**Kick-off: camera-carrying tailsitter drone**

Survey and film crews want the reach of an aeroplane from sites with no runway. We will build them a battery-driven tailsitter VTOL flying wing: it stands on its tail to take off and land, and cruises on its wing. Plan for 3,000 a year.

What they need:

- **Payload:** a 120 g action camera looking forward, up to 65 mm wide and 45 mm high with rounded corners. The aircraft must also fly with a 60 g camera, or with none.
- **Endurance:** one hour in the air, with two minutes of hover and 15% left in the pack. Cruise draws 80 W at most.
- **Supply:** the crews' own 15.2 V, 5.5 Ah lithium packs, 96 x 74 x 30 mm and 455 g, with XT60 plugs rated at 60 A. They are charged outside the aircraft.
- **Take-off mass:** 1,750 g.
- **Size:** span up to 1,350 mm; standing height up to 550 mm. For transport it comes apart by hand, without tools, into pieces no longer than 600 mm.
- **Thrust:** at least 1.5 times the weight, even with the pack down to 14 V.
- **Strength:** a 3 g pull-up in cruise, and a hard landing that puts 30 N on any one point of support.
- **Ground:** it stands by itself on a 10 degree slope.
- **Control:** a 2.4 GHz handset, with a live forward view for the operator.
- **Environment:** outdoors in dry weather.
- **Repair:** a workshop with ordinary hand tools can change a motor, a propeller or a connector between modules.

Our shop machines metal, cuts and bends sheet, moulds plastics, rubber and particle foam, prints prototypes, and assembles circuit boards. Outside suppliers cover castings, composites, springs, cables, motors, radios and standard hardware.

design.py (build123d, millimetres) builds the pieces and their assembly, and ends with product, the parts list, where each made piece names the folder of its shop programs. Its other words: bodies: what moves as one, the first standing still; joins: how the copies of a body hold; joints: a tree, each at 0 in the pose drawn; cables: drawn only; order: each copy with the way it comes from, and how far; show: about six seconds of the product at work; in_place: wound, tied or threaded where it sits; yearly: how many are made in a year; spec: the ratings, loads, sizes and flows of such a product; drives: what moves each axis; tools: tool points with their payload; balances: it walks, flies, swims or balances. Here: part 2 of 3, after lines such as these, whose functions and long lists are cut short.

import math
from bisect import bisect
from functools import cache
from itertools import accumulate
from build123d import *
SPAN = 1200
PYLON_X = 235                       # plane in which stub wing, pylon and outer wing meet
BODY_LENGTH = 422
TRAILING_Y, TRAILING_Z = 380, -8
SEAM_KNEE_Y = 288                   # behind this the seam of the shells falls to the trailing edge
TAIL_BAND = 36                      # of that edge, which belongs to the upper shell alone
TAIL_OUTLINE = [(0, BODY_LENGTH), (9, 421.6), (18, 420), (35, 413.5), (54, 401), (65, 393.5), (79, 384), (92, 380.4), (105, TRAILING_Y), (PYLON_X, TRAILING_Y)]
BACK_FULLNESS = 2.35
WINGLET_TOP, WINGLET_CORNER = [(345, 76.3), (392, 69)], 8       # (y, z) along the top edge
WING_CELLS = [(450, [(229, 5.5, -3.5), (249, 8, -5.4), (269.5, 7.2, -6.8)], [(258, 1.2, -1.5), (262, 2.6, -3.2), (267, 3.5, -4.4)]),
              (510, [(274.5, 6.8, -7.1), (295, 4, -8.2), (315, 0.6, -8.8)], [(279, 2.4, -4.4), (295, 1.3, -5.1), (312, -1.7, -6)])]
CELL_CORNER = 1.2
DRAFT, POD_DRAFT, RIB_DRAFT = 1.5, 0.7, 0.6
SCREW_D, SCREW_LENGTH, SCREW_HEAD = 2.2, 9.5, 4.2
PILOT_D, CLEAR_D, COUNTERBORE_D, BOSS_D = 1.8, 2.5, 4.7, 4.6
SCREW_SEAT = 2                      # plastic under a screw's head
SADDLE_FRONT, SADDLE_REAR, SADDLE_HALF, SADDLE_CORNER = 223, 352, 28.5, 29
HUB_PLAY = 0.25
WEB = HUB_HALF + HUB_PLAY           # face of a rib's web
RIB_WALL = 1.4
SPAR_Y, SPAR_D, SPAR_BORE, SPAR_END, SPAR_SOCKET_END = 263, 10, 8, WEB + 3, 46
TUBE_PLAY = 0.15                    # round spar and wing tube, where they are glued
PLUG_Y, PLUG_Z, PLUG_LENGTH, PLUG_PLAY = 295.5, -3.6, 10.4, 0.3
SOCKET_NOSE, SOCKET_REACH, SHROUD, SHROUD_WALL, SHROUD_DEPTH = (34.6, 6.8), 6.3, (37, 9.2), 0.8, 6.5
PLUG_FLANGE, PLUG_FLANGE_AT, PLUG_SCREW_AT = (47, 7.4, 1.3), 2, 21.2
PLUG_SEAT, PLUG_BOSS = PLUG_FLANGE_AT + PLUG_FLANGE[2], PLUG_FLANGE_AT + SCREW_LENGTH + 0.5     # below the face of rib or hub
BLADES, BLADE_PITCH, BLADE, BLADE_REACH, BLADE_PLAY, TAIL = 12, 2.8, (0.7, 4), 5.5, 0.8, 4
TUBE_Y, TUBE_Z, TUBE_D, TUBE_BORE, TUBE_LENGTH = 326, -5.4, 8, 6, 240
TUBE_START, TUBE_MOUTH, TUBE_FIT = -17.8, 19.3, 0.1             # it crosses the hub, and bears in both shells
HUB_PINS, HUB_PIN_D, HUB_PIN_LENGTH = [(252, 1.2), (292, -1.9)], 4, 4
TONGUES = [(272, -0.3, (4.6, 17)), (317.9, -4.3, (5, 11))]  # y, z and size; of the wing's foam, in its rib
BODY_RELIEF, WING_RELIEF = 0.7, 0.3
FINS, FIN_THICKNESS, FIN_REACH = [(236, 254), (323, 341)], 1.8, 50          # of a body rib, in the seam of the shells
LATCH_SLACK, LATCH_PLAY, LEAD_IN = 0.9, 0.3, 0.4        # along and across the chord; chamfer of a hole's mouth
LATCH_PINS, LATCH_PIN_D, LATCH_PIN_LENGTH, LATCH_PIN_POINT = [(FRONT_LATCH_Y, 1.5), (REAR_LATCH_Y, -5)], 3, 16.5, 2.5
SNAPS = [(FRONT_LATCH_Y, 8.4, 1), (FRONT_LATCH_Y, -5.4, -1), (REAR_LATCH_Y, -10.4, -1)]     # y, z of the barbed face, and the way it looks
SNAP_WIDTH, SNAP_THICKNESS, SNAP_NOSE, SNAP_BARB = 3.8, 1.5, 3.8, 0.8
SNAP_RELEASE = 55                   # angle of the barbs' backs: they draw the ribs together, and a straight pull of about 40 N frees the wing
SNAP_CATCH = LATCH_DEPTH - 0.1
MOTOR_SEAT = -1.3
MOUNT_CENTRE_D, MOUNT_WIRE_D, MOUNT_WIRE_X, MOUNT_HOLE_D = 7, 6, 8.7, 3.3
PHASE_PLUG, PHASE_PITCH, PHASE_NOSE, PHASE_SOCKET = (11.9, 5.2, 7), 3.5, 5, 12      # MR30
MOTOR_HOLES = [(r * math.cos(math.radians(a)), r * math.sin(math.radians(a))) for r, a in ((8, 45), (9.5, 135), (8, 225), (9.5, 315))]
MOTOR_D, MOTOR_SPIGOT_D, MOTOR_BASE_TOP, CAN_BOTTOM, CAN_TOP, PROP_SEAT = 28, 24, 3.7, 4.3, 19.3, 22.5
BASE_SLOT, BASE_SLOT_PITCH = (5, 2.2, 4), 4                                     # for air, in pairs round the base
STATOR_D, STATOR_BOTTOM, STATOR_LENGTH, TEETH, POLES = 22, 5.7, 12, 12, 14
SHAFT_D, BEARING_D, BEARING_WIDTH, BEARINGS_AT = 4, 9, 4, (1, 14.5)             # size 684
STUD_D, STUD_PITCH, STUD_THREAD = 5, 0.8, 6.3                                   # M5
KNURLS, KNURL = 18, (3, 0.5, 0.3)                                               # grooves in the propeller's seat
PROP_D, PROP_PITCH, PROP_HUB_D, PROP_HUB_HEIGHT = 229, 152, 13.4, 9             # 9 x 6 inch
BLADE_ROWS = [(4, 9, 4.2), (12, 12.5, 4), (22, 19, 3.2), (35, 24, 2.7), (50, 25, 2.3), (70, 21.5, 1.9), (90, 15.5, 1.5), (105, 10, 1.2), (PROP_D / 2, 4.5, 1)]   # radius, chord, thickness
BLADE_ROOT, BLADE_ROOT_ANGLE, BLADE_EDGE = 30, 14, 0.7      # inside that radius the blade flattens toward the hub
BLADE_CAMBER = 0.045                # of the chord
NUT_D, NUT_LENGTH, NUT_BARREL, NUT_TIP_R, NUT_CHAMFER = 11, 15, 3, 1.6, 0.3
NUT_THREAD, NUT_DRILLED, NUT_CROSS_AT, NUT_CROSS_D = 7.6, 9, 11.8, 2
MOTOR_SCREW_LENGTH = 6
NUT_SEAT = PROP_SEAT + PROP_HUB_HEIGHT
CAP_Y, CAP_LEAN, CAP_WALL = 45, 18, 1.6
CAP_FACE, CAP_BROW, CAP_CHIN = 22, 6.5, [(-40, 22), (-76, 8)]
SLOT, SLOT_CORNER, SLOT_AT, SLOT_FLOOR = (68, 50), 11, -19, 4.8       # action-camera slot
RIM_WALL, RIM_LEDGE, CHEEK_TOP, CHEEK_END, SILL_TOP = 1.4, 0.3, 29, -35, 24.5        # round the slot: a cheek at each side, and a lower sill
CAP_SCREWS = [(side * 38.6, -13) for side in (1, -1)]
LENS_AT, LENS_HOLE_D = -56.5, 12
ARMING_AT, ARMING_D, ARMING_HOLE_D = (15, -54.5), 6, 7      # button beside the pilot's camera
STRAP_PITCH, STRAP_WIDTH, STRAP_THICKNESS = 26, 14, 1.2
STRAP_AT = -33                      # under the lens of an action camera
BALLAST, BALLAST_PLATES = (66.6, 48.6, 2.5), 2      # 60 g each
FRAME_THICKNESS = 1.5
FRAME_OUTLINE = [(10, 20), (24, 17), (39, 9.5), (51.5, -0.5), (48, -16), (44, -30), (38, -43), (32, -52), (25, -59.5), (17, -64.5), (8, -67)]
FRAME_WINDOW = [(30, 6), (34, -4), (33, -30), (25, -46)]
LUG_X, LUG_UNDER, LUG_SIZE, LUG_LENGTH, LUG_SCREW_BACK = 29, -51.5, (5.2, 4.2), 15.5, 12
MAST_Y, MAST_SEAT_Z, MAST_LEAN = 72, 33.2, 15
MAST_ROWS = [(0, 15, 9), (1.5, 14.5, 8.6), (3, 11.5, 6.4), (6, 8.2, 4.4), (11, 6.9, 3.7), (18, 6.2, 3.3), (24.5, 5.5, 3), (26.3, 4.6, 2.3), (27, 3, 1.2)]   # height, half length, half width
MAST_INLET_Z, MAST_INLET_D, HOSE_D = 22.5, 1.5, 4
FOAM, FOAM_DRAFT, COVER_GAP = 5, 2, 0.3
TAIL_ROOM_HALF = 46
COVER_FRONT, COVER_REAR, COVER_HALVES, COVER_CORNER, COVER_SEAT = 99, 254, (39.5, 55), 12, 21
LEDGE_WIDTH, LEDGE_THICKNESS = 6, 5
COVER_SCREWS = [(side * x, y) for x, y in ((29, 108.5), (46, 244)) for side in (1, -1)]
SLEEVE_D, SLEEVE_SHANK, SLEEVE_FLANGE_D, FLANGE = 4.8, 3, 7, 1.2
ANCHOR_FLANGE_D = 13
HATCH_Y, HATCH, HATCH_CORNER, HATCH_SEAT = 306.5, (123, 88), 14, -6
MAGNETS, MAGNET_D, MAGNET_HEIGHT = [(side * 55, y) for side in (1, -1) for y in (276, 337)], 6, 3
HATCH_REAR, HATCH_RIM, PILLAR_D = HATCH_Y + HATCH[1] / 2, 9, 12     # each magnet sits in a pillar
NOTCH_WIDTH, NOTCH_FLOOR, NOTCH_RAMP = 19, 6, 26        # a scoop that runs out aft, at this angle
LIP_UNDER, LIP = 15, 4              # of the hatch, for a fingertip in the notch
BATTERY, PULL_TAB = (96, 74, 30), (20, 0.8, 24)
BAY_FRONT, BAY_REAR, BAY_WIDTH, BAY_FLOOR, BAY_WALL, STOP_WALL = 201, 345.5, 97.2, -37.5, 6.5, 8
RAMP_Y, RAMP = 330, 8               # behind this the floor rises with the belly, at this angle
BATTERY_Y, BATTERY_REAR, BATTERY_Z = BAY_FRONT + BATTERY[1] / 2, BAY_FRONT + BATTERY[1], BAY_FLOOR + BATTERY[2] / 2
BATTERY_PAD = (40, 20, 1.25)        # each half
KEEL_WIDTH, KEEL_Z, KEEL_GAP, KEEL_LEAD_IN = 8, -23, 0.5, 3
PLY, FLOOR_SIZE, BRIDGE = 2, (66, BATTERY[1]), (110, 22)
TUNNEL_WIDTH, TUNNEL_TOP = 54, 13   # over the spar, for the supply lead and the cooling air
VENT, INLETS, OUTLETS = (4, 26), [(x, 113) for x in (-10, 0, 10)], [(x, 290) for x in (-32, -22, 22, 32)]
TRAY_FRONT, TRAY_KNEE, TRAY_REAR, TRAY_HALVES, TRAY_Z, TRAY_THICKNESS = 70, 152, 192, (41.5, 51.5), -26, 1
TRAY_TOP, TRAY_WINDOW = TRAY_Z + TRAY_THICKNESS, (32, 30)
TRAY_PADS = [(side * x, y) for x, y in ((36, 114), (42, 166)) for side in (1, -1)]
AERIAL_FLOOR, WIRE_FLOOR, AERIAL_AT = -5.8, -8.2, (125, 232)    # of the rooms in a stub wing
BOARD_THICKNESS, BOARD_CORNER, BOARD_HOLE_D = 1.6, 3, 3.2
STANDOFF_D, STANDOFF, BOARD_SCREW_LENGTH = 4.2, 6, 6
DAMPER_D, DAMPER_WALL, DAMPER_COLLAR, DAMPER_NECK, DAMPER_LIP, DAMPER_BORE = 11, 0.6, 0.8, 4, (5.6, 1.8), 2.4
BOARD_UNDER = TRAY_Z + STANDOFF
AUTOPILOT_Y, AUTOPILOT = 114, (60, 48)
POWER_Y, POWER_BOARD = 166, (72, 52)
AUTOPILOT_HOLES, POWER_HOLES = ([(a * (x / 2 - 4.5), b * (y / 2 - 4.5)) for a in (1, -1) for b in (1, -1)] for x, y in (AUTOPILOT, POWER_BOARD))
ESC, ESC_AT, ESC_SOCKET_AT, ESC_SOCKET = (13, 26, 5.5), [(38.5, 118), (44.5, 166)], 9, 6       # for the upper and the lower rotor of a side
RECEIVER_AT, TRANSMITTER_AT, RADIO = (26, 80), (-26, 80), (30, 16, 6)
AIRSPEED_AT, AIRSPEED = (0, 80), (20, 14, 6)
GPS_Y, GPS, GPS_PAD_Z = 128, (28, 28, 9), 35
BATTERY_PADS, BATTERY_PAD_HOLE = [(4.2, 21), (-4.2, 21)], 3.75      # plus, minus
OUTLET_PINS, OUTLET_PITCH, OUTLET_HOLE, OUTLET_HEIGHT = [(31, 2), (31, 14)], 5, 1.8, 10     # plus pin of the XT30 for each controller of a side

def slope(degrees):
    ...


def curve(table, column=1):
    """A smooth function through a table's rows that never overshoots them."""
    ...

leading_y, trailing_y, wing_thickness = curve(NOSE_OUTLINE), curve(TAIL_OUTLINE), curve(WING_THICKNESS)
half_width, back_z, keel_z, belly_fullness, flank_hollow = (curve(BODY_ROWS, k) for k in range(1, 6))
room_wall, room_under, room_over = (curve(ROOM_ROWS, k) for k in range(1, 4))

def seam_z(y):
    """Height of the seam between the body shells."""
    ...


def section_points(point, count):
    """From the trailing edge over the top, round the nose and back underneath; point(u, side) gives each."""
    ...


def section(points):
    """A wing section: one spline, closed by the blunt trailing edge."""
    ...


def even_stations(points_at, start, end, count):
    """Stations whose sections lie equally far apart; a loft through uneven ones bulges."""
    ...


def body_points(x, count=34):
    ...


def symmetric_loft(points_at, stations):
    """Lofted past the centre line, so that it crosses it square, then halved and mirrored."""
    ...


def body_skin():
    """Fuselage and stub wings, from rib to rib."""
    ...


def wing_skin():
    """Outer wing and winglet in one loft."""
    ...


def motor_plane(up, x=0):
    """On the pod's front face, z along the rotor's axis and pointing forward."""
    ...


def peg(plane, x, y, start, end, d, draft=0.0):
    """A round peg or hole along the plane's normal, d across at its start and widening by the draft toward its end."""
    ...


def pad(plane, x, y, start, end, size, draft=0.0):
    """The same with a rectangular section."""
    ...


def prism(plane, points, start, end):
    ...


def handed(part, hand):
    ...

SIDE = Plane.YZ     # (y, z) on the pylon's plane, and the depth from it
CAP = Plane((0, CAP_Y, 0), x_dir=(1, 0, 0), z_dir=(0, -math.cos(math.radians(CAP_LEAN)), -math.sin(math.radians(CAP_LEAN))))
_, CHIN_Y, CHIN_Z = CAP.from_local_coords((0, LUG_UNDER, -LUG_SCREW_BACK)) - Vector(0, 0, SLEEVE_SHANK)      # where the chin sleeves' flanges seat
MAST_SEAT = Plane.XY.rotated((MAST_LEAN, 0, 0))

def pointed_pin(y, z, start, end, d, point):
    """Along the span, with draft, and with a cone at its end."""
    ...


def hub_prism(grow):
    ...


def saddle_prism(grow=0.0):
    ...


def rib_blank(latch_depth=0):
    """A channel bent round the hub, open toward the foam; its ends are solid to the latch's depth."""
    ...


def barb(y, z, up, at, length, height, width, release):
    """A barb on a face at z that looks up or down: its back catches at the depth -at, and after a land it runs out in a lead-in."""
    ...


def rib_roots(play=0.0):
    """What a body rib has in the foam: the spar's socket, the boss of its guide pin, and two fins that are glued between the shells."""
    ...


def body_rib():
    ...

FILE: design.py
@cache
def wing_rib():
    with BuildPart() as part:
        add(rib_blank())
        # Sleeve of the wing tube, and slots for the hub's pins
        add(peg(SIDE, TUBE_Y, TUBE_Z, SADDLE_HALF - 0.6, WEB - 3, TUBE_D + 2.4, RIB_DRAFT) - hub_prism(HUB_PLAY + RIB_WALL / 2))
        add(peg(SIDE, TUBE_Y, TUBE_Z, WEB - 3, SADDLE_HALF + 1, TUBE_D + TUBE_PLAY, RIB_DRAFT), mode=Mode.SUBTRACT)
        with BuildSketch(SIDE.offset(WEB - 2)):
            with Locations(*HUB_PINS):
                SlotCenterToCenter(LATCH_SLACK, HUB_PIN_D + LATCH_PLAY)
        extrude(amount=5, mode=Mode.SUBTRACT)
        # Pins and snaps that enter the ends of the body rib; the pins are the longer, and lead the snaps in
        add([pointed_pin(*at, 0, -LATCH_PIN_LENGTH, LATCH_PIN_D, LATCH_PIN_POINT) for at in LATCH_PINS])
        for y, z, up in SNAPS:
            add(pad(SIDE, y, z - up * SNAP_THICKNESS / 2, 0, -SNAP_CATCH - SNAP_NOSE, (SNAP_WIDTH, SNAP_THICKNESS), -RIB_DRAFT))
            add(barb(y, z, up, SNAP_CATCH, SNAP_NOSE, SNAP_BARB, SNAP_WIDTH - 0.5, SNAP_RELEASE))
    return part.part


def make_body_rib_left():
    return handed(body_rib(), -1)


def make_body_rib_right():
    return body_rib()


def make_wing_rib_left():
    return wing_rib()


def make_wing_rib_right():
    return handed(wing_rib(), -1)


# ================================================================ Outer wings
def tube_slot():
    """The tube is let in from below."""
    with BuildPart() as part:
        with BuildSketch(SIDE.offset(PYLON_X + SADDLE_HALF - 2)):
            with Locations((TUBE_Y, TUBE_Z - 10)):
                SlotCenterToCenter(20, TUBE_D + 0.04, rotation=90)
        extrude(amount=TUBE_START + TUBE_LENGTH + 2.5 - SADDLE_HALF)
    return part.part


def root_relief(depth):
    """What the foam leaves free beside the pylon's plane."""
    return pad(SIDE, PLUG_Y, 0, -1, depth, (220, 60))


def wing_cell(end, root, tip, start):
    """It tapers toward its end; at the wing's root it is drawn on as far as x = start."""
    share = (start - PYLON_X - SADDLE_HALF) / (end - PYLON_X - SADDLE_HALF)
    mouth = [[a + (b - a) * share for a, b in zip(p, q)] for p, q in zip(root, tip)]
    with BuildPart() as part:
        for x, rows in ((start, mouth), (end, tip)):
            with BuildSketch(SIDE.offset(x)) as outline:
                Polygon(*((y, low) for y, _, low in rows), *((y, high) for y, high, _ in rows[::-1]), align=None)
                corners = outline.vertices().sort_by(Axis.X)
                fillet(corners[:2] + corners[-2:], CELL_CORNER)
        loft(ruled=True)
    return part.part


@cache
def solid_wing():
    root = SIDE.offset(PYLON_X)
    tongues = [pad(root, y, z, WEB + RIB_WALL, SADDLE_HALF + 2, size) for y, z, size in TONGUES]
    with BuildPart() as part:
        add(wing_skin())
        # Sloping top of the winglet
        with BuildSketch(SIDE.offset(SPAN / 2 - 15)) as top:
            (front_y, front_z), (rear_y, rear_z) = WINGLET_TOP
            Polygon((front_y, front_z), (rear_y, rear_z), (rear_y + 1, rear_z - 25), (rear_y + 20, rear_z - 25), (rear_y + 20, 95), (front_y, 95), align=None)
            fillet(top.vertices().sort_by_distance((rear_y, rear_z, 0))[0], WINGLET_CORNER)
        extrude(amount=20, mode=Mode.SUBTRACT)
        # Notch for the rib, with two tongues that are glued to its web
        add([cut.translate((PYLON_X, 0, 0)) for cut in (saddle_prism(), root_relief(WING_RELIEF))], mode=Mode.SUBTRACT)
        add(tongues)
        add(tube_slot(), mode=Mode.SUBTRACT)
    return part.part


@cache
def outer_wing():
    with BuildPart() as part:
        add(solid_wing())
        add([wing_cell(*cell, PYLON_X) for cell in WING_CELLS], mode=Mode.SUBTRACT)
    return part.part


def make_outer_wing_left():
    return outer_wing()


def make_outer_wing_right():
    return handed(outer_wing(), -1)


# ================================================================ Centre body
def both_sides(solids):
    """Solids built from the pylon's plane, placed in the ends of both stub wings."""
    left = [handed(solid, -1).translate((PYLON_X, 0, 0)) for solid in solids]
    return left + [handed(solid, -1) for solid in left]


def shell_zone(up, reach=300):
    """All that lies above or below the seam of the shells, and behind the cap's seam."""
    ends = [(CAP_Y, 0), (SEAM_KNEE_Y, 0), (BODY_LENGTH + 40, seam_z(BODY_LENGTH + 40)), (BODY_LENGTH + 40, up * 110), (CAP_Y - up * 110 * slope(CAP_LEAN), up * 110)]
    return prism(SIDE, ends, -reach, reach)


def tail_outline(grow=0.0):
    spots = [x for x, _ in TAIL_OUTLINE[:0:-2]]
    edge = [(x, trailing_y(abs(x)) - TAIL_BAND - grow) for x in (300, *spots[1:], *(-x for x in spots[:0:-1]), -300)]
    return [*edge, (-300, BODY_LENGTH + 30), (300, BODY_LENGTH + 30)]


def tail_band():
    """Under the seam along the trailing edge, where each shell alone would be too thin."""
    return prism(Plane.XY, tail_outline(), -40, 0)


def tail_wall(up):
    """That band and a wall ahead of it, at which the room in either shell ends."""
    ends = [(TRAILING_Z - up * 10, FOAM), (TRAILING_Z + up * 40, FOAM + 50 * slope(FOAM_DRAFT))]
    return Solid.make_loft([Wire.make_polygon([(x, y, z) for x, y in tail_outline(grow)]) for z, grow in ends], ruled=True)


def hull_room(up, front, rear):
    """The room in the fuselage above or below the seam, a foam wall inside its skin."""
    def outline(y):
        half, base = half_width(y) - (room_over(y) if up > 0 else room_under(y)), seam_z(y) - up * 0.7
        height, power = (back_z(y) - room_wall(y) - base, BACK_FULLNESS) if up > 0 else (keel_z(y) + room_wall(y) - base, belly_fullness(y))
        points = [Vector(half * u, y, base + height * (1 - abs(u) ** power)) for u in (math.sin(k / 7) / math.sin(1) for k in range(-7, 8))]
        past = [points[-1], *(p - Vector(0, 0, up * 2) for p in (points[-1], points[0])), points[0]]
        return Wire([Edge.make_spline(points, parameters=list(range(15))), *Wire.make_polygon(past, close=False).edges()])
    count = round((rear - front) / 14)
    return Solid.make_loft([outline(front + (rear - front) * k / count) for k in range(count + 1)])


def cover_outline(grow):
    with BuildSketch() as outline:
        front, rear = COVER_HALVES
        Polygon((-front - grow, COVER_FRONT - grow), (front + grow, COVER_FRONT - grow), (rear + grow, COVER_REAR + grow), (-rear - grow, COVER_REAR + grow), align=None)
        fillet(outline.vertices(), COVER_CORNER + grow)
    return outline.sketch


def cover_block(grow):
    with BuildPart() as part:
        with BuildSketch(Plane.XY.offset(COVER_SEAT)):
            add(cover_outline(grow))
        extrude(amount=32, taper=-FOAM_DRAFT)
    return part.part


def cover_opening():
    """Inside the cover's ledge, and round the pads of its screws."""
    with BuildPart() as part:
        with BuildSketch(Plane.XY.offset(COVER_SEAT - LEDGE_THICKNESS - 1)):
            add(cover_outline(-LEDGE_WIDTH))
            with Locations(*COVER_SCREWS):
                Circle(ANCHOR_FLANGE_D / 2 + 1.5, mode=Mode.SUBTRACT)
        extrude(amount=35)
    return part.part


def pocket(x, y, floor, end, size, corner):
    """A pocket in foam, which widens from its floor."""
    with BuildPart() as part:
        with BuildSketch(Plane.XY.offset(floor)):
            with Locations((x, y)):
                RectangleRounded(*size, corner)
        extrude(amount=end - floor, taper=-FOAM_DRAFT)
    return part.part


def hatch_block(grow):
    return pocket(0, HATCH_Y, HATCH_SEAT, 45, [size + 2 * grow for size in HATCH], HATCH_CORNER + grow)


def finger_notch(grow=0.0):
    """Behind the hatch; with grow, the foam round it."""
    scoop = pocket(0, HATCH_REAR + 10, NOTCH_FLOOR - grow - 5, 30, (NOTCH_WIDTH + 2 * grow, 26 + 2 * grow), 2)
    return scoop.split(Plane(Pos(0, HATCH_REAR, NOTCH_FLOOR) * Rot(NOTCH_RAMP, 0, 0)).offset(-grow))


def magnet_pillars(end):
    return [peg(Plane.XY, *at, HATCH_SEAT - math.copysign(2, end), end, PILLAR_D, 1) for at in MAGNETS]


def stub_rooms():
    """In both stub wings: a room ahead of the spar for an aerial, one behind it for the phase wires and the motor socket, and the seats of spar and rib."""
    inner, outer, floor = 66, PYLON_X - FIN_REACH - 6, AERIAL_FLOOR
    front = Solid.make_loft([Wire.make_polygon([(x, y, floor + 1.6), (x, y + 12, floor), (x, SPAR_Y - 11, floor), (x, SPAR_Y - 11, 8.4), (x, y + 12, 7.8), (x, y, 5.4)])
                             for x, y in ((inner, 188), (outer, 212))], ruled=True)
    rear = Solid.make_loft([Wire.make_polygon([(x, SPAR_Y + 11, WIRE_FLOOR), (x, 317, WIRE_FLOOR), (x, 317, top), (x, SPAR_Y + 11, top + 5)])
                            for x, top in ((inner + 4, -0.5), (PYLON_X - SADDLE_HALF + 1, 0.9))], ruled=True)
    spar = peg(Plane.ZY, 0, SPAR_Y, SPAR_SOCKET_END - PYLON_X - 1, PYLON_X - SPAR_SOCKET_END + 1, SPAR_D + 0.04)
    socket = pad(SIDE, PLUG_Y - 1, PLUG_Z, SADDLE_HALF - 2, WEB + PLUG_BOSS + 1, (PLUG_FLANGE[0] + 9, 8))
    return [front, rear, handed(front, -1), handed(rear, -1), spar, *both_sides([*rib_roots(0.02), socket])]


def lead_tunnel():
    return pad(Plane.XY, 0, SPAR_Y, TUNNEL_TOP, -8, (TUNNEL_WIDTH, 30), FOAM_DRAFT)


def spar_beds(top):
    """The foam that holds the spar at each side of the battery bay."""
    return [pad(Plane.XY, side * (BAY_WIDTH / 2 + 14), SPAR_Y - 4, -20, top, (25, 21)) for side in (1, -1)]


def battery_bay():
    """With the seats of its plywood floor and of the hook-and-loop pad."""
    with BuildPart() as part:
        add(pocket(0, (BAY_FRONT + BAY_REAR) / 2, BAY_FLOOR, 0.5, (BAY_WIDTH, BAY_REAR - BAY_FRONT), 4))
        chamfer(part.edges().group_by(Axis.Z)[0], 1.4)
        split(bisect_by=Plane(Pos(0, RAMP_Y, BAY_FLOOR) * Rot(RAMP, 0, 0)))
        add(pocket(0, BAY_FRONT + FLOOR_SIZE[1] / 2, BAY_FLOOR - PLY, BAY_FLOOR + 3, [size + 0.3 for size in FLOOR_SIZE], 2))
        add(pad(Plane.XY, 0, BAY_FRONT, BATTERY_Z - BATTERY_PAD[1] / 2 - 1, 0.5, (BATTERY_PAD[0] + 2, 4 * BATTERY_PAD[2])))
    return part.part

@cache
def lower_outside():
    with BuildPart() as part:
        add(body_skin())
        add(shell_zone(-1) - tail_band(), mode=Mode.INTERSECT)
        add(both_sides([saddle_prism(), root_relief(BODY_RELIEF)]), mode=Mode.SUBTRACT)
        # Counterbores of the two chin screws
        add([peg(Plane.XY, side * LUG_X, CHIN_Y, CHIN_Z, CHIN_Z - 18, SLEEVE_FLANGE_D + 0.1, 1) for side in (1, -1)], mode=Mode.SUBTRACT)
    return part.part


@cache
def lower_room():
    with BuildPart() as part:
        add(hull_room(-1, CAP_Y - 6, BODY_LENGTH - TAIL_BAND))
        add(tail_wall(-1), mode=Mode.SUBTRACT)
        # Walls of the battery bay, with its front stop, the hatch's ledge and the magnets' pillars; pads of the tray
        front, rear, width = BAY_FRONT - STOP_WALL, HATCH_REAR + 4, BAY_WIDTH + 2 * BAY_WALL
        add(pad(Plane.XY, 0, (front + rear) / 2, HATCH_SEAT, -60, (width, rear - front), 1), mode=Mode.SUBTRACT)
        add(pad(Plane.XY, 0, (COVER_REAR + rear) / 2, 4, HATCH_SEAT - 1, (width - 0.4, rear - COVER_REAR - 0.4), 1), mode=Mode.SUBTRACT)
        add(magnet_pillars(-60), mode=Mode.SUBTRACT)
        add([pad(Plane.XY, *at, TRAY_Z, -70, (10, 16), FOAM_DRAFT) for at in TRAY_PADS], mode=Mode.SUBTRACT)
        add(hatch_block(COVER_GAP) - spar_beds(60))
        add(battery_bay())
        add([peg(Plane.XY, *at, HATCH_SEAT - MAGNET_HEIGHT, 0, MAGNET_D + 0.04) for at in MAGNETS])
        add(stub_rooms())
        # Cooling air comes in under the tray, rises through it past the speed controllers, crosses the battery and leaves behind it
        with BuildSketch(Plane.XY.offset(-62)) as vents:
            with Locations(*INLETS, *OUTLETS):
                Rectangle(*VENT)
            chamfer(vents.vertices(), 1)
        extrude(amount=30, taper=-1)
        # Seats of the nose frame's lugs, and holes of the chin sleeves
        across = Plane(CAP.origin, x_dir=CAP.x_dir, z_dir=-CAP.y_dir)
        for side in (1, -1):
            add(pad(Plane.XY, side * LUG_X, CHIN_Y - 6.5, CHIN_Z + 9, -70, (LUG_SIZE[0] + 8, 24), FOAM_DRAFT), mode=Mode.SUBTRACT)
            add(pad(across, side * LUG_X, -LUG_SCREW_BACK, -LUG_UNDER, -LUG_UNDER - 12, (LUG_SIZE[0] + 0.6, 30), FOAM_DRAFT))
            add(peg(Plane.XY, side * LUG_X, CHIN_Y, CHIN_Z, CHIN_Z + 8, SLEEVE_D + 0.04))
    return part.part


def make_lower_shell():
    with BuildPart() as part:
        add(lower_outside())
        add(lower_room(), mode=Mode.SUBTRACT)
    return part.part


def mast_base(grow, start, end):
    with BuildPart() as part:
        with BuildSketch(MAST_SEAT.offset(start)):
            Ellipse(MAST_ROWS[0][2] + grow, MAST_ROWS[0][1] + grow)
        extrude(amount=end - start)
    return part.part


@cache
def upper_outside():
    with BuildPart() as part:
        add(body_skin())
        add(shell_zone(1) + tail_band(), mode=Mode.INTERSECT)
        add(both_sides([saddle_prism(), root_relief(BODY_RELIEF)]), mode=Mode.SUBTRACT)
        add([cover_block(COVER_GAP), hatch_block(COVER_GAP) - spar_beds(SPAR_D / 2 + 3)], mode=Mode.SUBTRACT)
        add(finger_notch(), mode=Mode.SUBTRACT)
        add(mast_base(0.1, 0, 6).translate((0, MAST_Y, MAST_SEAT_Z)), mode=Mode.SUBTRACT)
    return part.part


def tail_room():
    """In the upper shell, behind the hatch."""
    with BuildPart() as part:
        add(hull_room(1, HATCH_REAR - 14, BODY_LENGTH - TAIL_BAND))
        add(pocket(0, HATCH_REAR + 24, 25, -15, (2 * TAIL_ROOM_HALF, 48 - 2 * FOAM - 2), 5), mode=Mode.INTERSECT)
        add([tail_wall(1), finger_notch(FOAM)], mode=Mode.SUBTRACT)
    return part.part


@cache
def upper_room():
    under = COVER_SEAT - LEDGE_THICKNESS
    with BuildPart() as part:
        add(hull_room(1, CAP_Y - 14, COVER_REAR + 1))
        add(pad(Plane.XY, 0, COVER_FRONT + 94, under, 60, (170, 200)), mode=Mode.SUBTRACT)
        add(cover_opening().split(Plane.XY.offset(COVER_SEAT), Keep.BOTTOM))
        add([peg(Plane.XY, *at, under - 1, COVER_SEAT, BOSS_D + 0.25) for at in COVER_SCREWS])
        add(peg(Plane.XY, 0, MAST_Y, 20, MAST_SEAT_Z + 2, HOSE_D + 2))
        add([*stub_rooms(), lead_tunnel(), tail_room()])
    return part.part


def make_upper_shell():
    with BuildPart() as part:
        add(upper_outside())
        add(upper_room(), mode=Mode.SUBTRACT)
    return part.part


@cache
def cover_skin():
    """The body's skin, with the seats of the cover's sleeves."""
    with BuildPart() as part:
        add(body_skin())
        add([peg(Plane.XY, *at, COVER_SEAT + SLEEVE_SHANK, 50, SLEEVE_FLANGE_D + 0.1, 1) for at in COVER_SCREWS], mode=Mode.SUBTRACT)
        add([peg(Plane.XY, *at, COVER_SEAT, 50, SLEEVE_D + 0.04) for at in COVER_SCREWS], mode=Mode.SUBTRACT)
    return part.part


@cache
def cover_room():
    """Hollow underneath, with a flat pad for the satellite receiver."""
    with BuildPart() as part:
        add(hull_room(1, COVER_FRONT, COVER_REAR))
        add(cover_opening(), mode=Mode.INTERSECT)
        add(pad(Plane.XY, 0, GPS_Y, GPS_PAD_Z, 50, (GPS[0] + 2, GPS[1] + 2), FOAM_DRAFT), mode=Mode.SUBTRACT)
    return part.part


def make_front_cover():
    with BuildPart() as part:
        add(cover_skin())
        add(cover_block(0), mode=Mode.INTERSECT)
        add(cover_room(), mode=Mode.SUBTRACT)
    return part.part


def hatch_keel():
    """Between the pack and the bay's rear wall; its foot is chamfered at both ends, and pushes a pack home that lies a little short."""
    front, rear = BATTERY_REAR + PULL_TAB[1] + KEEL_GAP, BAY_REAR
    with BuildPart() as part:
        add(pad(Plane.XY, 0, (front + rear) / 2, KEEL_Z, 30, (KEEL_WIDTH, rear - front), RIB_DRAFT))
        chamfer(part.edges().filter_by(Axis.X).group_by(Axis.Z)[0], KEEL_LEAD_IN)
    return part.part


@cache
def hatch_room():
    """Inside the rim, less the magnets' pillars and the keel; over the spar and the supply lead; under the lip for a fingertip; and the magnets' holes."""
    size = (HATCH[0] - 2 * HATCH_RIM - 3, HATCH[1] - FOAM - HATCH_RIM - 3)
    with BuildPart() as part:
        add(pocket(0, HATCH_Y - (HATCH_RIM - FOAM) / 2, 35, HATCH_SEAT - 1, size, 4))
        add(hull_room(1, COVER_REAR, HATCH_REAR) + pad(Plane.XY, 0, HATCH_Y, HATCH_SEAT - 2, 1, HATCH), mode=Mode.INTERSECT)
        add(pocket(0, SPAR_Y, TUNNEL_TOP + 1, HATCH_SEAT - 1, (TUNNEL_WIDTH + 6, 30), 5))
        add(pad(Plane.XY, 0, SPAR_Y - 3.7, -20, SPAR_D / 2 + 3.3, (150, 21)))
        add([*magnet_pillars(30), hatch_keel()], mode=Mode.SUBTRACT)
        add(pocket(0, HATCH_REAR, LIP_UNDER, HATCH_SEAT - 1, (NOTCH_WIDTH, 2 * LIP), 2))
        add([peg(Plane.XY, *at, HATCH_SEAT + MAGNET_HEIGHT, HATCH_SEAT - 1, MAGNET_D + 0.04) for at in MAGNETS])
    return part.part


def hatch_outline():
    return hatch_block(0) + hatch_keel()


def make_battery_hatch():
    with BuildPart() as part:
        add(body_skin())
        add(hatch_outline(), mode=Mode.INTERSECT)
        add(hatch_room(), mode=Mode.SUBTRACT)
    return part.part


# ================================================================ Nose, built on the cap's seam
def chin_cut(wall=0.0):
    """All that lies under the brow and ahead of the face."""
    (knee_y, knee_z), (chin_y, chin_z) = CAP_CHIN
    brow = CAP_BROW + wall
    return prism(SIDE, [(brow, CAP_FACE - wall), (brow + 30 * slope(DRAFT), CAP_FACE + 30), (chin_y, CAP_FACE + 30), (chin_y, chin_z - wall), (knee_y, knee_z - wall)], -70, 70)


def camera_slot(wall=0.0):
    with BuildPart() as part:
        with BuildSketch(Plane.XY.offset(SLOT_FLOOR - wall)):
            with Locations((0, SLOT_AT)):
                RectangleRounded(SLOT[0] + 2 * wall - 0.2, SLOT[1] + 2 * wall - 0.2, SLOT_CORNER + wall)
        extrude(amount=CAP_FACE - SLOT_FLOOR + wall + 0.5, taper=-RIB_DRAFT)
    return part.part


def slot_rim():
    """A U that hangs from the brow."""
    base, brow = CAP_FACE - 4, CAP_BROW + CAP_WALL / 2
    with BuildPart() as part:
        for grow, taper, mode in ((RIM_LEDGE + RIM_WALL, RIB_DRAFT, Mode.ADD), (RIM_LEDGE, -RIB_DRAFT, Mode.SUBTRACT)):
            with BuildSketch(Plane.XY.offset(base)):
                with Locations((0, SLOT_AT + SLOT[1] / 2)):
                    RectangleRounded(SLOT[0] + 2 * grow, 2 * (SLOT[1] + grow), SLOT_CORNER + grow)
            extrude(amount=CHEEK_TOP - base + 1, taper=taper, mode=mode)
        sill = SLOT_AT - SLOT[1]
        add(prism(SIDE, [(brow, base), (brow, CHEEK_TOP), (CHEEK_END, CHEEK_TOP), (CHEEK_END - 1.5, SILL_TOP), (sill, SILL_TOP), (sill, base)], -70, 70), mode=Mode.INTERSECT)
    return part.part


def nose_skin(wall=0.0):
    """The body's skin ahead of the cap's seam; with wall, drawn in toward its middle by that much."""
    middle, narrow = Vector(0, 0, -21), 1 - wall / 43
    stations = even_stations(lambda x: body_points(x, 6), 0, 68, 18)
    inset = lambda p: middle + Vector((p.X - middle.X) * narrow, p.Y + wall, (p.Z - middle.Z) * narrow)
    skin = symmetric_loft(lambda x: [inset(p) for p in body_points(x)], stations) if wall else body_skin()
    return skin.split(CAP.offset(-bool(wall))).transform_shape(CAP.forward_transform)


def cap_room(wall):
    with BuildPart() as part:
        add(nose_skin(wall))
        add([chin_cut(wall), camera_slot(wall)], mode=Mode.SUBTRACT)
        add([peg(Plane.XY, *at, FRAME_THICKNESS + CAP_WALL - wall, CAP_FACE + 2, COUNTERBORE_D + 1.7 * wall, RIB_DRAFT) for at in CAP_SCREWS], mode=Mode.SUBTRACT)
    return part.part


def make_nose_cap():
    with BuildPart() as part:
        add(nose_skin())
        add([chin_cut(), camera_slot()], mode=Mode.SUBTRACT)
        add(slot_rim())
        add(cap_room(CAP_WALL), mode=Mode.SUBTRACT)
        add([peg(Plane.XY, *at, FRAME_THICKNESS + SCREW_SEAT, CAP_FACE + 1, COUNTERBORE_D - 0.2, RIB_DRAFT) for at in CAP_SCREWS], mode=Mode.SUBTRACT)
        add([peg(Plane.XY, *at, 0, SLOT_FLOOR, CLEAR_D) for at in CAP_SCREWS], mode=Mode.SUBTRACT)
        add(peg(Plane.XY, 0, LENS_AT, 8, CAP_FACE + 1, LENS_HOLE_D), mode=Mode.SUBTRACT)
        add(peg(Plane.XY, *ARMING_AT, 8, CAP_FACE + 1, ARMING_HOLE_D), mode=Mode.SUBTRACT)
        # Slots of the camera's strap
        with BuildSketch(Plane.XY.offset(SLOT_FLOOR - CAP_WALL - 0.5)):
            with Locations((0, STRAP_AT)):
                with GridLocations(STRAP_PITCH, 0, 2, 1):
                    SlotOverall(STRAP_WIDTH + 3, STRAP_THICKNESS + 0.8, rotation=90)
        extrude(amount=CAP_WALL + 1, mode=Mode.SUBTRACT)
    return part.part


def make_ballast_plate():
    with BuildPart() as part:
        with BuildSketch():
            RectangleRounded(*BALLAST[:2], SLOT_CORNER - 0.5)
            with Locations((0, STRAP_AT - SLOT_AT)):
                with GridLocations(STRAP_PITCH, 0, 2, 1):
                    RectangleRounded(BALLAST[2], STRAP_WIDTH + 1.5, 0.5, mode=Mode.SUBTRACT)
        extrude(amount=BALLAST[2])
    return part.part


def moulded_frame():
    whole = lambda half: [*half[::-1], *((-x, y) for x, y in half)]
    with BuildPart() as part:
        with BuildSketch() as plate:
            Polygon(*whole(FRAME_OUTLINE), align=None)
            Polygon(*whole(FRAME_WINDOW), align=None, mode=Mode.SUBTRACT)
            fillet(plate.vertices(), 3)
            with Locations((0, LENS_AT), ARMING_AT):
                Circle(2.5, mode=Mode.SUBTRACT)
        extrude(amount=FRAME_THICKNESS)
        add([peg(Plane.XY, *at, 0, -7, BOSS_D + 0.2, -1) for at in CAP_SCREWS])
        add([peg(Plane.XY, *at, FRAME_THICKNESS, -7, PILOT_D, -0.25) for at in CAP_SCREWS], mode=Mode.SUBTRACT)
        add([pad(Plane.XY, side * LUG_X, LUG_UNDER + LUG_SIZE[1] / 2, 0, -LUG_LENGTH, LUG_SIZE, -RIB_DRAFT) for side in (1, -1)])
    return part.part


def make_nose_frame():
    """Glued to the front of the foam."""
    with BuildPart() as part:
        add(moulded_frame())
        add([peg(Plane.XY, side * LUG_X, CHIN_Y, CHIN_Z, CHIN_Z + SCREW_LENGTH + 1, PILOT_D).transform_shape(CAP.forward_transform) for side in (1, -1)], mode=Mode.SUBTRACT)
    return part.part


def mast_bore():
    """It opens out under the flare; above that it tapers, and squeezes the hose's end by a tenth."""
    with BuildPart() as part:
        with BuildSketch(MAST_SEAT.offset(-0.5)):
            Ellipse(6, 12)
        with BuildSketch(Pos(0, 0, 4) * Rot(MAST_LEAN * 0.7, 0, 0)):
            Ellipse(3, 7)
        with BuildSketch(Plane.XY.offset(13)):
            Ellipse(HOSE_D / 2 + 0.3, 4.4)
        loft(ruled=True)
        add(peg(Plane.XY, 0, 0, 12, MAST_INLET_Z + 1.5, HOSE_D + 0.2, -2.3))
    return part.part


def mast_outside():
    length, width = curve(MAST_ROWS, 1), curve(MAST_ROWS, 2)
    with BuildPart() as part:
        for height in even_stations(lambda h: [Vector(width(h), length(h), h)], MAST_ROWS[0][0], MAST_ROWS[-1][0], 20):
            with BuildSketch(Pos(0, 0, height) * Rot(MAST_LEAN * (1 - height / MAST_ROWS[-1][0]) ** 2, 0, 0)):
                Ellipse(width(height), length(height))
        loft()
    return part.part


def make_airspeed_mast():
    """A fin on an oval foot, with the inlet in its front edge."""
    with BuildPart() as part:
        add(mast_outside())
        add(mast_bore(), mode=Mode.SUBTRACT)
        add(peg(Plane.XZ, 0, MAST_INLET_Z, 0, 10, MAST_INLET_D), mode=Mode.SUBTRACT)
    return part.part


def make_screw_anchor():
    """Glued up through the cover's ledge."""
    with BuildPart() as part:
        Cylinder(ANCHOR_FLANGE_D / 2, FLANGE, align=(Align.CENTER, Align.CENTER, Align.MAX))
        add(peg(Plane.XY, 0, 0, 0, LEDGE_THICKNESS, BOSS_D + 0.2, -1))
        add(peg(Plane.XY, 0, 0, LEDGE_THICKNESS, -FLANGE, PILOT_D, -0.25), mode=Mode.SUBTRACT)
    return part.part


def foam_sleeve(lean):
    """It takes a screw's force past the foam; its end leans as the face that it bears on."""
    with BuildPart() as part:
        Cylinder(SLEEVE_FLANGE_D / 2, FLANGE, align=(Align.CENTER, Align.CENTER, Align.MIN))
        add(peg(Plane.XY, 0, 0, 0, -2 * SLEEVE_SHANK, SLEEVE_D, -1))
        Hole(CLEAR_D / 2)
        split(bisect_by=Plane(Pos(0, 0, -SLEEVE_SHANK) * Rot(lean, 0, 0)))
    return part.part


def make_cover_sleeve():
    return foam_sleeve(0)


def make_chin_sleeve():
    return foam_sleeve(CAP_LEAN)


def make_equipment_tray():
    """Aluminium, to spread the heat of the speed controllers and the video transmitter. Windows let the cooling air up under the boards."""
    front, rear = TRAY_HALVES
    with BuildPart() as part:
        with BuildSketch() as tray:
            Polygon((-front, TRAY_FRONT), (front, TRAY_FRONT), (rear, TRAY_KNEE), (rear, TRAY_REAR), (-rear, TRAY_REAR), (-rear, TRAY_KNEE), align=None)
            fillet(tray.vertices(), 4)
            for middle, holes, d in ((AUTOPILOT_Y, AUTOPILOT_HOLES, DAMPER_NECK), (POWER_Y, POWER_HOLES, STANDOFF_D)):
                with Locations((0, middle)):
                    RectangleRounded(*TRAY_WINDOW, 4, mode=Mode.SUBTRACT)
                    with Locations(*holes):
                        Circle(d / 2, mode=Mode.SUBTRACT)
        extrude(amount=TRAY_THICKNESS)
    return part.part


def plywood_plate(size):
    with BuildPart() as part:
        with BuildSketch():
            RectangleRounded(*size, 2)
        extrude(amount=PLY)
    return part.part


def make_battery_floor():
    return plywood_plate(FLOOR_SIZE)


def make_battery_bridge():
    """Across the bay's walls."""
    return plywood_plate(BRIDGE)


def circuit_board(size, holes, d):
    with BuildPart() as part:
        with BuildSketch():
            RectangleRounded(*size, BOARD_CORNER)
            with Locations(*holes):
                Circle(d / 2, mode=Mode.SUBTRACT)
        extrude(amount=BOARD_THICKNESS)
    return part.part


def make_autopilot():
    return circuit_board(AUTOPILOT, AUTOPILOT_HOLES, DAMPER_NECK)


def make_power_board():
    with BuildPart() as part:
        add(circuit_board(POWER_BOARD, POWER_HOLES, BOARD_HOLE_D))
        with Locations(*BATTERY_PADS):
            Hole(BATTERY_PAD_HOLE / 2)
        with Locations(*[(side * x, y - pole * OUTLET_PITCH) for side in (1, -1) for x, y in OUTLET_PINS for pole in (0, 1)]):
            Hole(OUTLET_HOLE / 2)
    return part.part


# ================================================================ Propellers and their nuts
blade_chord, blade_thickness = curve(BLADE_ROWS, 1), curve(BLADE_ROWS, 2)
BLADE_STATIONS = [BLADE_ROWS[0][0] + (PROP_D / 2 - BLADE_ROWS[0][0]) * k / 22 for k in range(23)]
root_angle = curve([(0, 0), (BLADE_ROWS[0][0], BLADE_ROOT_ANGLE), (14, 32), (22, 39), (BLADE_ROOT, math.degrees(math.atan(PROP_PITCH / (math.tau * BLADE_ROOT))))])

blade_camber = curve([(0, 0), (PROP_HUB_D / 2, 0), (BLADE_ROOT, BLADE_CAMBER), (PROP_D / 2, BLADE_CAMBER)])


def blade_point(r, u, side=None):
    """On the blade along +x of a propeller that turns anticlockwise about +z; without a side, on its mean line."""
    angle = math.radians(root_angle(r)) if r < BLADE_ROOT else math.atan(PROP_PITCH / (math.tau * r))
    along = (0.42 - u) * blade_chord(r)
    half = 5 * blade_thickness(r) * (0.2969 * u ** 0.5 - 0.126 * u - 0.3516 * u ** 2 + 0.2843 * u ** 3 - 0.1036 * u ** 4) if side is not None else 0
    arch = 4 * blade_camber(r) * blade_chord(r) * max(u * (1 - u), 0) / math.cos(angle)
    high = arch if side is None else arch + (-1) ** side * (half + BLADE_EDGE / 2 * u)
    return Vector(r, along * math.cos(angle), PROP_HUB_HEIGHT / 2 + along * math.sin(angle) + high)


@cache
def propeller():
    blade = Solid.make_loft([section(section_points(lambda u, side: blade_point(r, u, side), 7)) for r in BLADE_STATIONS])
    with BuildPart() as part:
        add([peg(Plane.XY, 0, 0, PROP_HUB_HEIGHT / 2, end, PROP_HUB_D, -DRAFT) for end in (0, PROP_HUB_HEIGHT)])
        add([blade, blade.rotate(Axis.Z, 180)])
        add(peg(Plane.XY, 0, 0, 0, PROP_HUB_HEIGHT, STUD_D + 0.1), mode=Mode.SUBTRACT)
    return part.part


def make_propeller_ccw():
    return propeller()


def make_propeller_cw():
    return handed(propeller(), -1)


def nut_flank():
    """Radius of the ogive, and the point (radius, height) where it meets the round tip."""
    rise, run = NUT_LENGTH - NUT_TIP_R - NUT_BARREL, NUT_D / 2 - NUT_TIP_R
    radius = (rise ** 2 + run ** 2) / (2 * run) + NUT_TIP_R
    share = NUT_TIP_R / (radius - NUT_TIP_R)
    return radius, (share * (radius - NUT_D / 2), NUT_LENGTH - NUT_TIP_R + share * rise)


def propeller_nut():
    radius, shoulder = nut_flank()
    core = STUD_D - STUD_PITCH
    with BuildPart() as part:
        with BuildSketch(Plane.XZ):
            with BuildLine():
                Polyline((0, NUT_LENGTH), (0, NUT_DRILLED + core / 2 * slope(31)), (core / 2, NUT_DRILLED), (core / 2, NUT_THREAD), (STUD_D / 2, NUT_THREAD),
                         (STUD_D / 2, NUT_CHAMFER), (STUD_D / 2 + NUT_CHAMFER, 0), (NUT_D / 2 - NUT_CHAMFER, 0), (NUT_D / 2, NUT_CHAMFER), (NUT_D / 2, NUT_BARREL))
                RadiusArc((NUT_D / 2, NUT_BARREL), shoulder, -radius)
                RadiusArc(shoulder, (0, NUT_LENGTH), -NUT_TIP_R)
            make_face()
        revolve(axis=Axis.Z)
        add(peg(SIDE, 0, NUT_CROSS_AT, -NUT_D, NUT_D, NUT_CROSS_D), mode=Mode.SUBTRACT)   # for a tommy bar
    return part.part


def make_propeller_nut_ccw():
    """M5, right-handed. The propeller isn't keyed: if it ever slips on its seat, its drag winds the nut tight again."""
    return propeller_nut()


def make_propeller_nut_cw():
    """M5, left-handed, so that it too tightens against the spin."""
    return propeller_nut()


# ================================================================ Bought parts
ON_BASE = (Align.CENTER, Align.CENTER, Align.MIN)


def turned(*points):
    with BuildPart() as part:
        with BuildSketch(Plane.XZ):
            Polygon(*points, align=None)
        revolve(axis=Axis.Z)
    return part.part


def ring(outer, inner, low, high):
    return turned((inner / 2, low), (outer / 2, low), (outer / 2, high), (inner / 2, high))


def make_motor_stator():
    """Base with four M3 holes, a hole for the leads and slots for air, and the tube that carries bearings and laminations."""
    tube, top = BEARING_D + 2, STATOR_BOTTOM + STATOR_LENGTH
    with BuildPart() as part:
        add(turned((BEARING_D / 2, MOTOR_SEAT), (MOTOR_SPIGOT_D / 2, MOTOR_SEAT), (MOTOR_SPIGOT_D / 2, 0.4), (MOTOR_D / 2 - 0.8, 0.4), (MOTOR_D / 2 - 0.2, 1),
                   (MOTOR_D / 2 - 0.2, MOTOR_BASE_TOP), (tube / 2, MOTOR_BASE_TOP), (tube / 2, BEARINGS_AT[1] + BEARING_WIDTH), (BEARING_D / 2, BEARINGS_AT[1] + BEARING_WIDTH),
                   (BEARING_D / 2, BEARINGS_AT[1]), (BEARING_D / 2 - 0.6, BEARINGS_AT[1]), (BEARING_D / 2 - 0.6, BEARINGS_AT[0] + BEARING_WIDTH), (BEARING_D / 2, BEARINGS_AT[0] + BEARING_WIDTH)))
        add([peg(Plane.XY, *at, MOTOR_SEAT, MOTOR_BASE_TOP, 3) for at in MOTOR_HOLES], mode=Mode.SUBTRACT)
        add(peg(Plane.XY, MOUNT_WIRE_X, 0, MOTOR_SEAT, MOTOR_BASE_TOP, MOUNT_WIRE_D - 0.4), mode=Mode.SUBTRACT)
        with Locations((0, 0, 1.2)):
            with PolarLocations(MOTOR_D / 2 - 0.5, 4):
                with GridLocations(0, BASE_SLOT_PITCH, 1, 2):
                    Box(*BASE_SLOT, align=ON_BASE, mode=Mode.SUBTRACT)
        with BuildSketch(Plane.XY.offset(STATOR_BOTTOM)):
            Circle(STATOR_D / 2)
            Circle(STATOR_D / 2 - 0.8, mode=Mode.SUBTRACT)
            with PolarLocations(STATOR_D / 2, TEETH, start_angle=180 / TEETH):
                Rectangle(3, 1.2, mode=Mode.SUBTRACT)
            with PolarLocations(STATOR_D / 2 - 3, TEETH):
                Rectangle(5, 1.4)
            Circle(tube / 2 + 1.2)
            Circle(tube / 2, mode=Mode.SUBTRACT)
        extrude(amount=top - STATOR_BOTTOM)
    return part.part


def make_motor_winding():
    """Twelve coils, and the ring of their connections."""
    start = BEARING_D / 2 + 2.3
    with BuildPart() as part:
        with BuildSketch(Plane.XY.offset(STATOR_BOTTOM - 1.3)):
            with PolarLocations(start + 1.55, TEETH):
                Rectangle(3.1, 3.2)
        extrude(amount=STATOR_LENGTH + 2.6)
        add(ring(2 * start + 2, 2 * start - 1, STATOR_BOTTOM - 1.3, STATOR_BOTTOM - 0.4))
        with BuildSketch(Plane.XY.offset(STATOR_BOTTOM)):
            with PolarLocations(start + 1.55, TEETH):
                Rectangle(4, 1.4)
        extrude(amount=STATOR_LENGTH, mode=Mode.SUBTRACT)
    return part.part


def motor_bell():
    """Can, cap with its cooling windows and the propeller's knurled seat, shaft and threaded stud."""
    inner, clip, front = MOTOR_D / 2 - 1, BEARINGS_AT[0], BEARINGS_AT[1] + BEARING_WIDTH
    with BuildPart() as part:
        add(turned((0, clip - 1.8), (SHAFT_D / 2, clip - 1.8), (SHAFT_D / 2, clip - 0.65), (1.6, clip - 0.65), (1.6, clip), (SHAFT_D / 2, clip), (SHAFT_D / 2, front),
                   (2.7, front), (2.7, CAN_TOP + 0.6), (inner, CAN_TOP + 0.3), (inner, CAN_BOTTOM), (MOTOR_D / 2, CAN_BOTTOM), (MOTOR_D / 2, CAN_TOP + 1),
                   (MOTOR_D / 2 - 1.2, CAN_TOP + 2.2), (PROP_HUB_D / 2 + 0.6, PROP_SEAT - 0.6), (PROP_HUB_D / 2, PROP_SEAT), (STUD_D / 2, PROP_SEAT),
                   (STUD_D / 2, NUT_SEAT + STUD_THREAD - 0.5), (STUD_D / 2 - 0.5, NUT_SEAT + STUD_THREAD), (0, NUT_SEAT + STUD_THREAD)))
        with Locations((0, 0, PROP_SEAT - KNURL[2])):
            with PolarLocations(PROP_HUB_D / 2 - 1, KNURLS):
                Box(*KNURL, align=ON_BASE, mode=Mode.SUBTRACT)
        with BuildSketch(Plane.XY.offset(CAN_TOP - 0.8)):
            with PolarLocations(MOTOR_D / 2 - 2, 6):
                RectangleRounded(7, 4.6, 1.5)
        extrude(amount=5, mode=Mode.SUBTRACT)
    return part.part


def make_motor_bell_ccw():
    return motor_bell()


def make_motor_bell_cw():
    return motor_bell()


def make_motor_magnets():
    """Fourteen poles in a thin cage."""
    with BuildPart() as part:
        add(ring(MOTOR_D - 2, STATOR_D + 0.6, STATOR_BOTTOM - 0.6, STATOR_BOTTOM + STATOR_LENGTH))
        with Locations((0, 0, STATOR_BOTTOM)):
            with PolarLocations(MOTOR_D / 2 - 2, POLES):
                Box(4, 1.2, STATOR_LENGTH + 1, align=ON_BASE, mode=Mode.SUBTRACT)
    return part.part


def make_motor_bearing_outer():
    return ring(BEARING_D, 5.7, 0, BEARING_WIDTH)


def make_motor_bearing_inner():
    return ring(5.6, SHAFT_D, 0, BEARING_WIDTH)


def make_motor_clip():
    with BuildPart() as part:
        add(ring(5.6, 3.2, 0, 0.6))
        with Locations((2, 0, 0)):
            Box(4, 2.7, 2, mode=Mode.SUBTRACT)
    return part.part


def pan_screw(d, length, head, height, point):
    with BuildPart() as part:
        add(turned((0, -length), (0.2 if point else d / 2 - 0.35, -length), (d / 2, -length + (point or 0.36)), (d / 2, 0), (head / 2, 0), (head / 2, height * 0.55),
                   (head / 3, height), (0, height)))
        with Locations(Pos(0, 0, height), Pos(0, 0, height) * Rot(0, 0, 90)):
            Box(head * 0.55, head * 0.13, height, mode=Mode.SUBTRACT)
    return part.part

def button_screw(length):
    """ISO 7380, M3."""
    with BuildPart() as part:
        add(turned((0, -length), (1.15, -length), (1.5, 0.36 - length), (1.5, 0), (2.85, 0), (2.85, 0.25), (2.5, 0.8), (1.9, 1.3), (1.2, 1.65), (0, 1.65)))
        with BuildSketch(Plane.XY.offset(1.65)):
            RegularPolygon(1, 6, major_radius=False)
        extrude(amount=-1.1, mode=Mode.SUBTRACT)
    return part.part


def make_shell_screw():
    return pan_screw(SCREW_D, SCREW_LENGTH, SCREW_HEAD, 1.83, 1.76)


def make_motor_screw():
    return button_screw(MOTOR_SCREW_LENGTH)


def make_board_screw():
    return button_screw(BOARD_SCREW_LENGTH)


def make_board_standoff():
    """Self-clinching, M3."""
    return ring(STANDOFF_D, 3, 0, STANDOFF)


def make_board_damper():
    """Its lips are pulled through the tray and the autopilot, so that only silicone joins the two."""
    gap, bore, neck, (lip, point) = BOARD_UNDER - TRAY_TOP, DAMPER_BORE / 2, DAMPER_NECK / 2, DAMPER_LIP
    low, high, under, over = -TRAY_THICKNESS, gap + BOARD_THICKNESS, DAMPER_COLLAR, gap - DAMPER_COLLAR
    flat = DAMPER_D / 2 - (over - under) / 2
    with BuildPart() as part:
        with BuildSketch(Plane.XZ):
            with BuildLine():
                Polyline((flat, under + DAMPER_WALL), (bore, under + DAMPER_WALL), (bore, low - point), (neck - 0.3, low - point), (lip / 2, low), (neck, low), (neck, 0),
                         (lip / 2, 0), (lip / 2, under), (flat, under))
                ThreePointArc((flat, under), (DAMPER_D / 2, gap / 2), (flat, over))
                Polyline((flat, over), (lip / 2, over), (lip / 2, gap), (neck, gap), (neck, high), (lip / 2, high), (neck - 0.3, high + point), (bore, high + point),
                         (bore, over - DAMPER_WALL), (flat, over - DAMPER_WALL))
                ThreePointArc((flat, over - DAMPER_WALL), (DAMPER_D / 2 - DAMPER_WALL, gap / 2), (flat, under + DAMPER_WALL))
            make_face()
        revolve(axis=Axis.Z)
    return part.part


def make_magnet():
    with BuildPart() as part:
        Cylinder(MAGNET_D / 2, MAGNET_HEIGHT, align=ON_BASE)
        chamfer(part.edges().filter_by(GeomType.CIRCLE), 0.15)
    return part.part


def make_centre_spar():
    half = PYLON_X - SPAR_END
    return ring(SPAR_D, SPAR_BORE, -half, half)


def make_wing_tube():
    with BuildPart() as part:
        add(ring(TUBE_D, TUBE_BORE, 0, TUBE_LENGTH))
        chamfer(part.edges().filter_by(GeomType.CIRCLE).sort_by(SortBy.RADIUS)[-2:], 0.4)
    return part.part


PHASE_Y = [(k - 2.5) * 2 * BLADE_PITCH for k in range(6)]      # two blades to a phase


def blade_housing(size, reach):
    """Of plug or socket, from the face that it is screwed into: with its flange, and a solder tail for each phase."""
    with BuildPart() as part:
        add([pad(Plane.XY, 0, 0, reach, -PLUG_LENGTH, size), pad(Plane.XY, 0, 0, -PLUG_FLANGE_AT, -PLUG_SEAT, PLUG_FLANGE[:2])])
        with GridLocations(2 * PLUG_SCREW_AT, 0, 2, 1):
            Hole(CLEAR_D / 2)
        add([pad(Plane.XY, x, 0, -PLUG_LENGTH, -PLUG_LENGTH - TAIL, (3.4, 2)) for x in PHASE_Y])
    return part.part


def make_motor_socket():
    """Each slot has a funnel, and sprung contacts that follow the blade within its play."""
    slot = [size + BLADE_PLAY for size in BLADE]
    with BuildPart() as part:
        add(blade_housing(SOCKET_NOSE, SOCKET_REACH))
        with Locations((0, 0, SOCKET_REACH)):
            with GridLocations(BLADE_PITCH, 0, BLADES, 1) as slots:
                Box(*slot, 2 * (BLADE_REACH + 0.5), mode=Mode.SUBTRACT)
        add([pad(Plane.XY, at.position.X, 0, SOCKET_REACH - 1, SOCKET_REACH, slot, 20) for at in slots.locations], mode=Mode.SUBTRACT)
    return part.part


def make_motor_plug():
    """Its pointed blades end 1 below the rim of the shroud, which has a chamfered mouth."""
    mouth = [size - 2 * SHROUD_WALL for size in SHROUD]
    with BuildPart() as part:
        add(blade_housing(SHROUD, 0))
        add([pad(Plane.XY, 0, 0, 0, -SHROUD_DEPTH, mouth), pad(Plane.XY, 0, 0, -LEAD_IN, 0, mouth, 45)], mode=Mode.SUBTRACT)
        with Locations((0, 0, -SHROUD_DEPTH)):
            with GridLocations(BLADE_PITCH, 0, BLADES, 1):
                Box(*BLADE, BLADE_REACH, align=ON_BASE)
        chamfer(part.edges(Select.LAST).filter_by(Axis.X).group_by(Axis.Z)[-1], 0.8)
    return part.part


def mr30(start, end, shrink=0.0):
    """The keyed section of an MR30 plug."""
    w, h = PHASE_PLUG[0] / 2 - shrink, PHASE_PLUG[1] / 2 - shrink
    return prism(Plane.XY, [(-w, -h), (w - 1.2, -h), (w, 1.2 - h), (w, h - 1.2), (w - 1.2, h), (-w, h)], start, end)


def phase_socket(length):
    return mr30(-length, 0) - mr30(-PHASE_NOSE - 0.3, 0, 0.72)


def make_phase_plug():
    with BuildPart() as part:
        add([mr30(0, PHASE_PLUG[2]), mr30(-PHASE_NOSE, 0, 0.7)])
    return part.part


def make_phase_socket():
    return phase_socket(PHASE_SOCKET)


def module(size, corner=1.0, edge=0.5):
    with BuildPart() as part:
        with BuildSketch():
            RectangleRounded(*size[:2], corner)
        extrude(amount=size[2])
        fillet(part.edges().group_by(Axis.Z)[-1], edge)
    return part.part


def make_speed_controller():
    """The socket of its phases stands on one end."""
    with BuildPart() as part:
        add(module(ESC, 1, 0.5))
        add(phase_socket(ESC_SOCKET + 1).translate((0, ESC_SOCKET_AT, ESC[2] + ESC_SOCKET)))
    return part.part


def make_receiver():
    return module(RADIO)


def make_video_transmitter():
    with BuildPart() as part:
        add(module(RADIO))
        with Locations((0, 0, RADIO[2])):
            with GridLocations(0, 3, 1, 4):
                Box(RADIO[0] - 12, 1.4, 3, mode=Mode.SUBTRACT)
    return part.part


def make_aerial():
    return module((44, 9, 1), 1, 0.3)


def make_satellite_receiver():
    """Board with its shield and compass, and the ceramic patch on top."""
    with BuildPart() as part:
        add(module((*GPS[:2], GPS[2] - 4), 2))
        add(pad(Plane.XY, 0, 0, GPS[2] - 4, GPS[2], (25, 25)))
    return part.part


def make_airspeed_sensor():
    with BuildPart() as part:
        add(module(AIRSPEED))
        add(peg(Plane.XY, 0, 0, AIRSPEED[2], AIRSPEED[2] + 5, 2.6))
    return part.part


def make_pilot_camera():
    with BuildPart() as part:
        add(module((14, 14, 7), 2))
        add(turned((0, 7), (4, 7), (4, 9), (5.5, 9), (5.5, 12.3), (4.5, 12.3), (4.2, 11.8), (2.5, 12.5), (0, 12.8)))
    return part.part


def make_arming_button():
    """It stands a little proud of the chin, for a fingertip."""
    with BuildPart() as part:
        add(module((8, 8, 7)))
        add(peg(Plane.XY, 0, 0, 7, 16, ARMING_D))
    return part.part


def make_camera_strap():
    """Threaded through the floor of the camera's slot and the ballast."""
    across, held = STRAP_PITCH - STRAP_THICKNESS, CAP_WALL + BALLAST_PLATES * BALLAST[2]
    with BuildPart() as part:
        with BuildSketch(Plane.XZ):
            with Locations((0, held / 2)):
                RectangleRounded(across + 2 * STRAP_THICKNESS, held + 2 * STRAP_THICKNESS, STRAP_THICKNESS + 0.1)
                Rectangle(across, held, mode=Mode.SUBTRACT)
        extrude(amount=STRAP_WIDTH / 2, both=True)
    return part.part


def make_battery_pad():
    """The hooks or the loops."""
    with BuildPart() as part:
        Box(*BATTERY_PAD, align=ON_BASE)
    return part.part


def make_battery():
    """Four pouch cells in a sleeve. The leads leave by the rear face, where a pull tab lies folded."""
    with BuildPart() as part:
        with BuildSketch():
            RectangleRounded(*BATTERY[:2], 4)
        extrude(amount=BATTERY[2])
        fillet(part.edges().filter_by(Plane.XY), 3)
        with Locations((0, BATTERY[1] / 2, BATTERY[2] / 2)):
            Box(*PULL_TAB, align=(Align.CENTER, Align.MIN, Align.CENTER))
    return part.part


def xt60(start, end, shrink=0.0):
    """The keyed section of an XT60 plug, 16 x 8."""
    w, h = 8 - shrink, 4.1 - shrink
    return prism(Plane.XZ, [(-w, -h), (w - 2.5, -h), (w, 2.5 - h), (w, h - 2.5), (w - 2.5, h), (-w, h)], -start, -end)


def make_battery_plug():
    with BuildPart() as part:
        add([xt60(0, 9), xt60(-7, 0, 0.9)])
    return part.part


def make_supply_plug():
    with BuildPart() as part:
        add(xt60(-16, 0))
        add(xt60(-7.3, 0, 0.92), mode=Mode.SUBTRACT)
    return part.part


def make_balance_plug():
    return module((14, 8, 4.5), 0.5, 0.3)


# ================================================================ Places
LIFT = round(-min(motor_plane(-1).from_local_coords((0, -PROP_D / 2, PROP_SEAT + PROP_HUB_HEIGHT / 2 + lead)).Z for lead in (-0.9, 0.9)), 2)
AIR = Pos(0, 0, LIFT)
NOSE = AIR * CAP.location
SIDES = (1, -1)     # left, right
PYLONS = [AIR * Pos(side * PYLON_X, 0, 0) for side in SIDES]
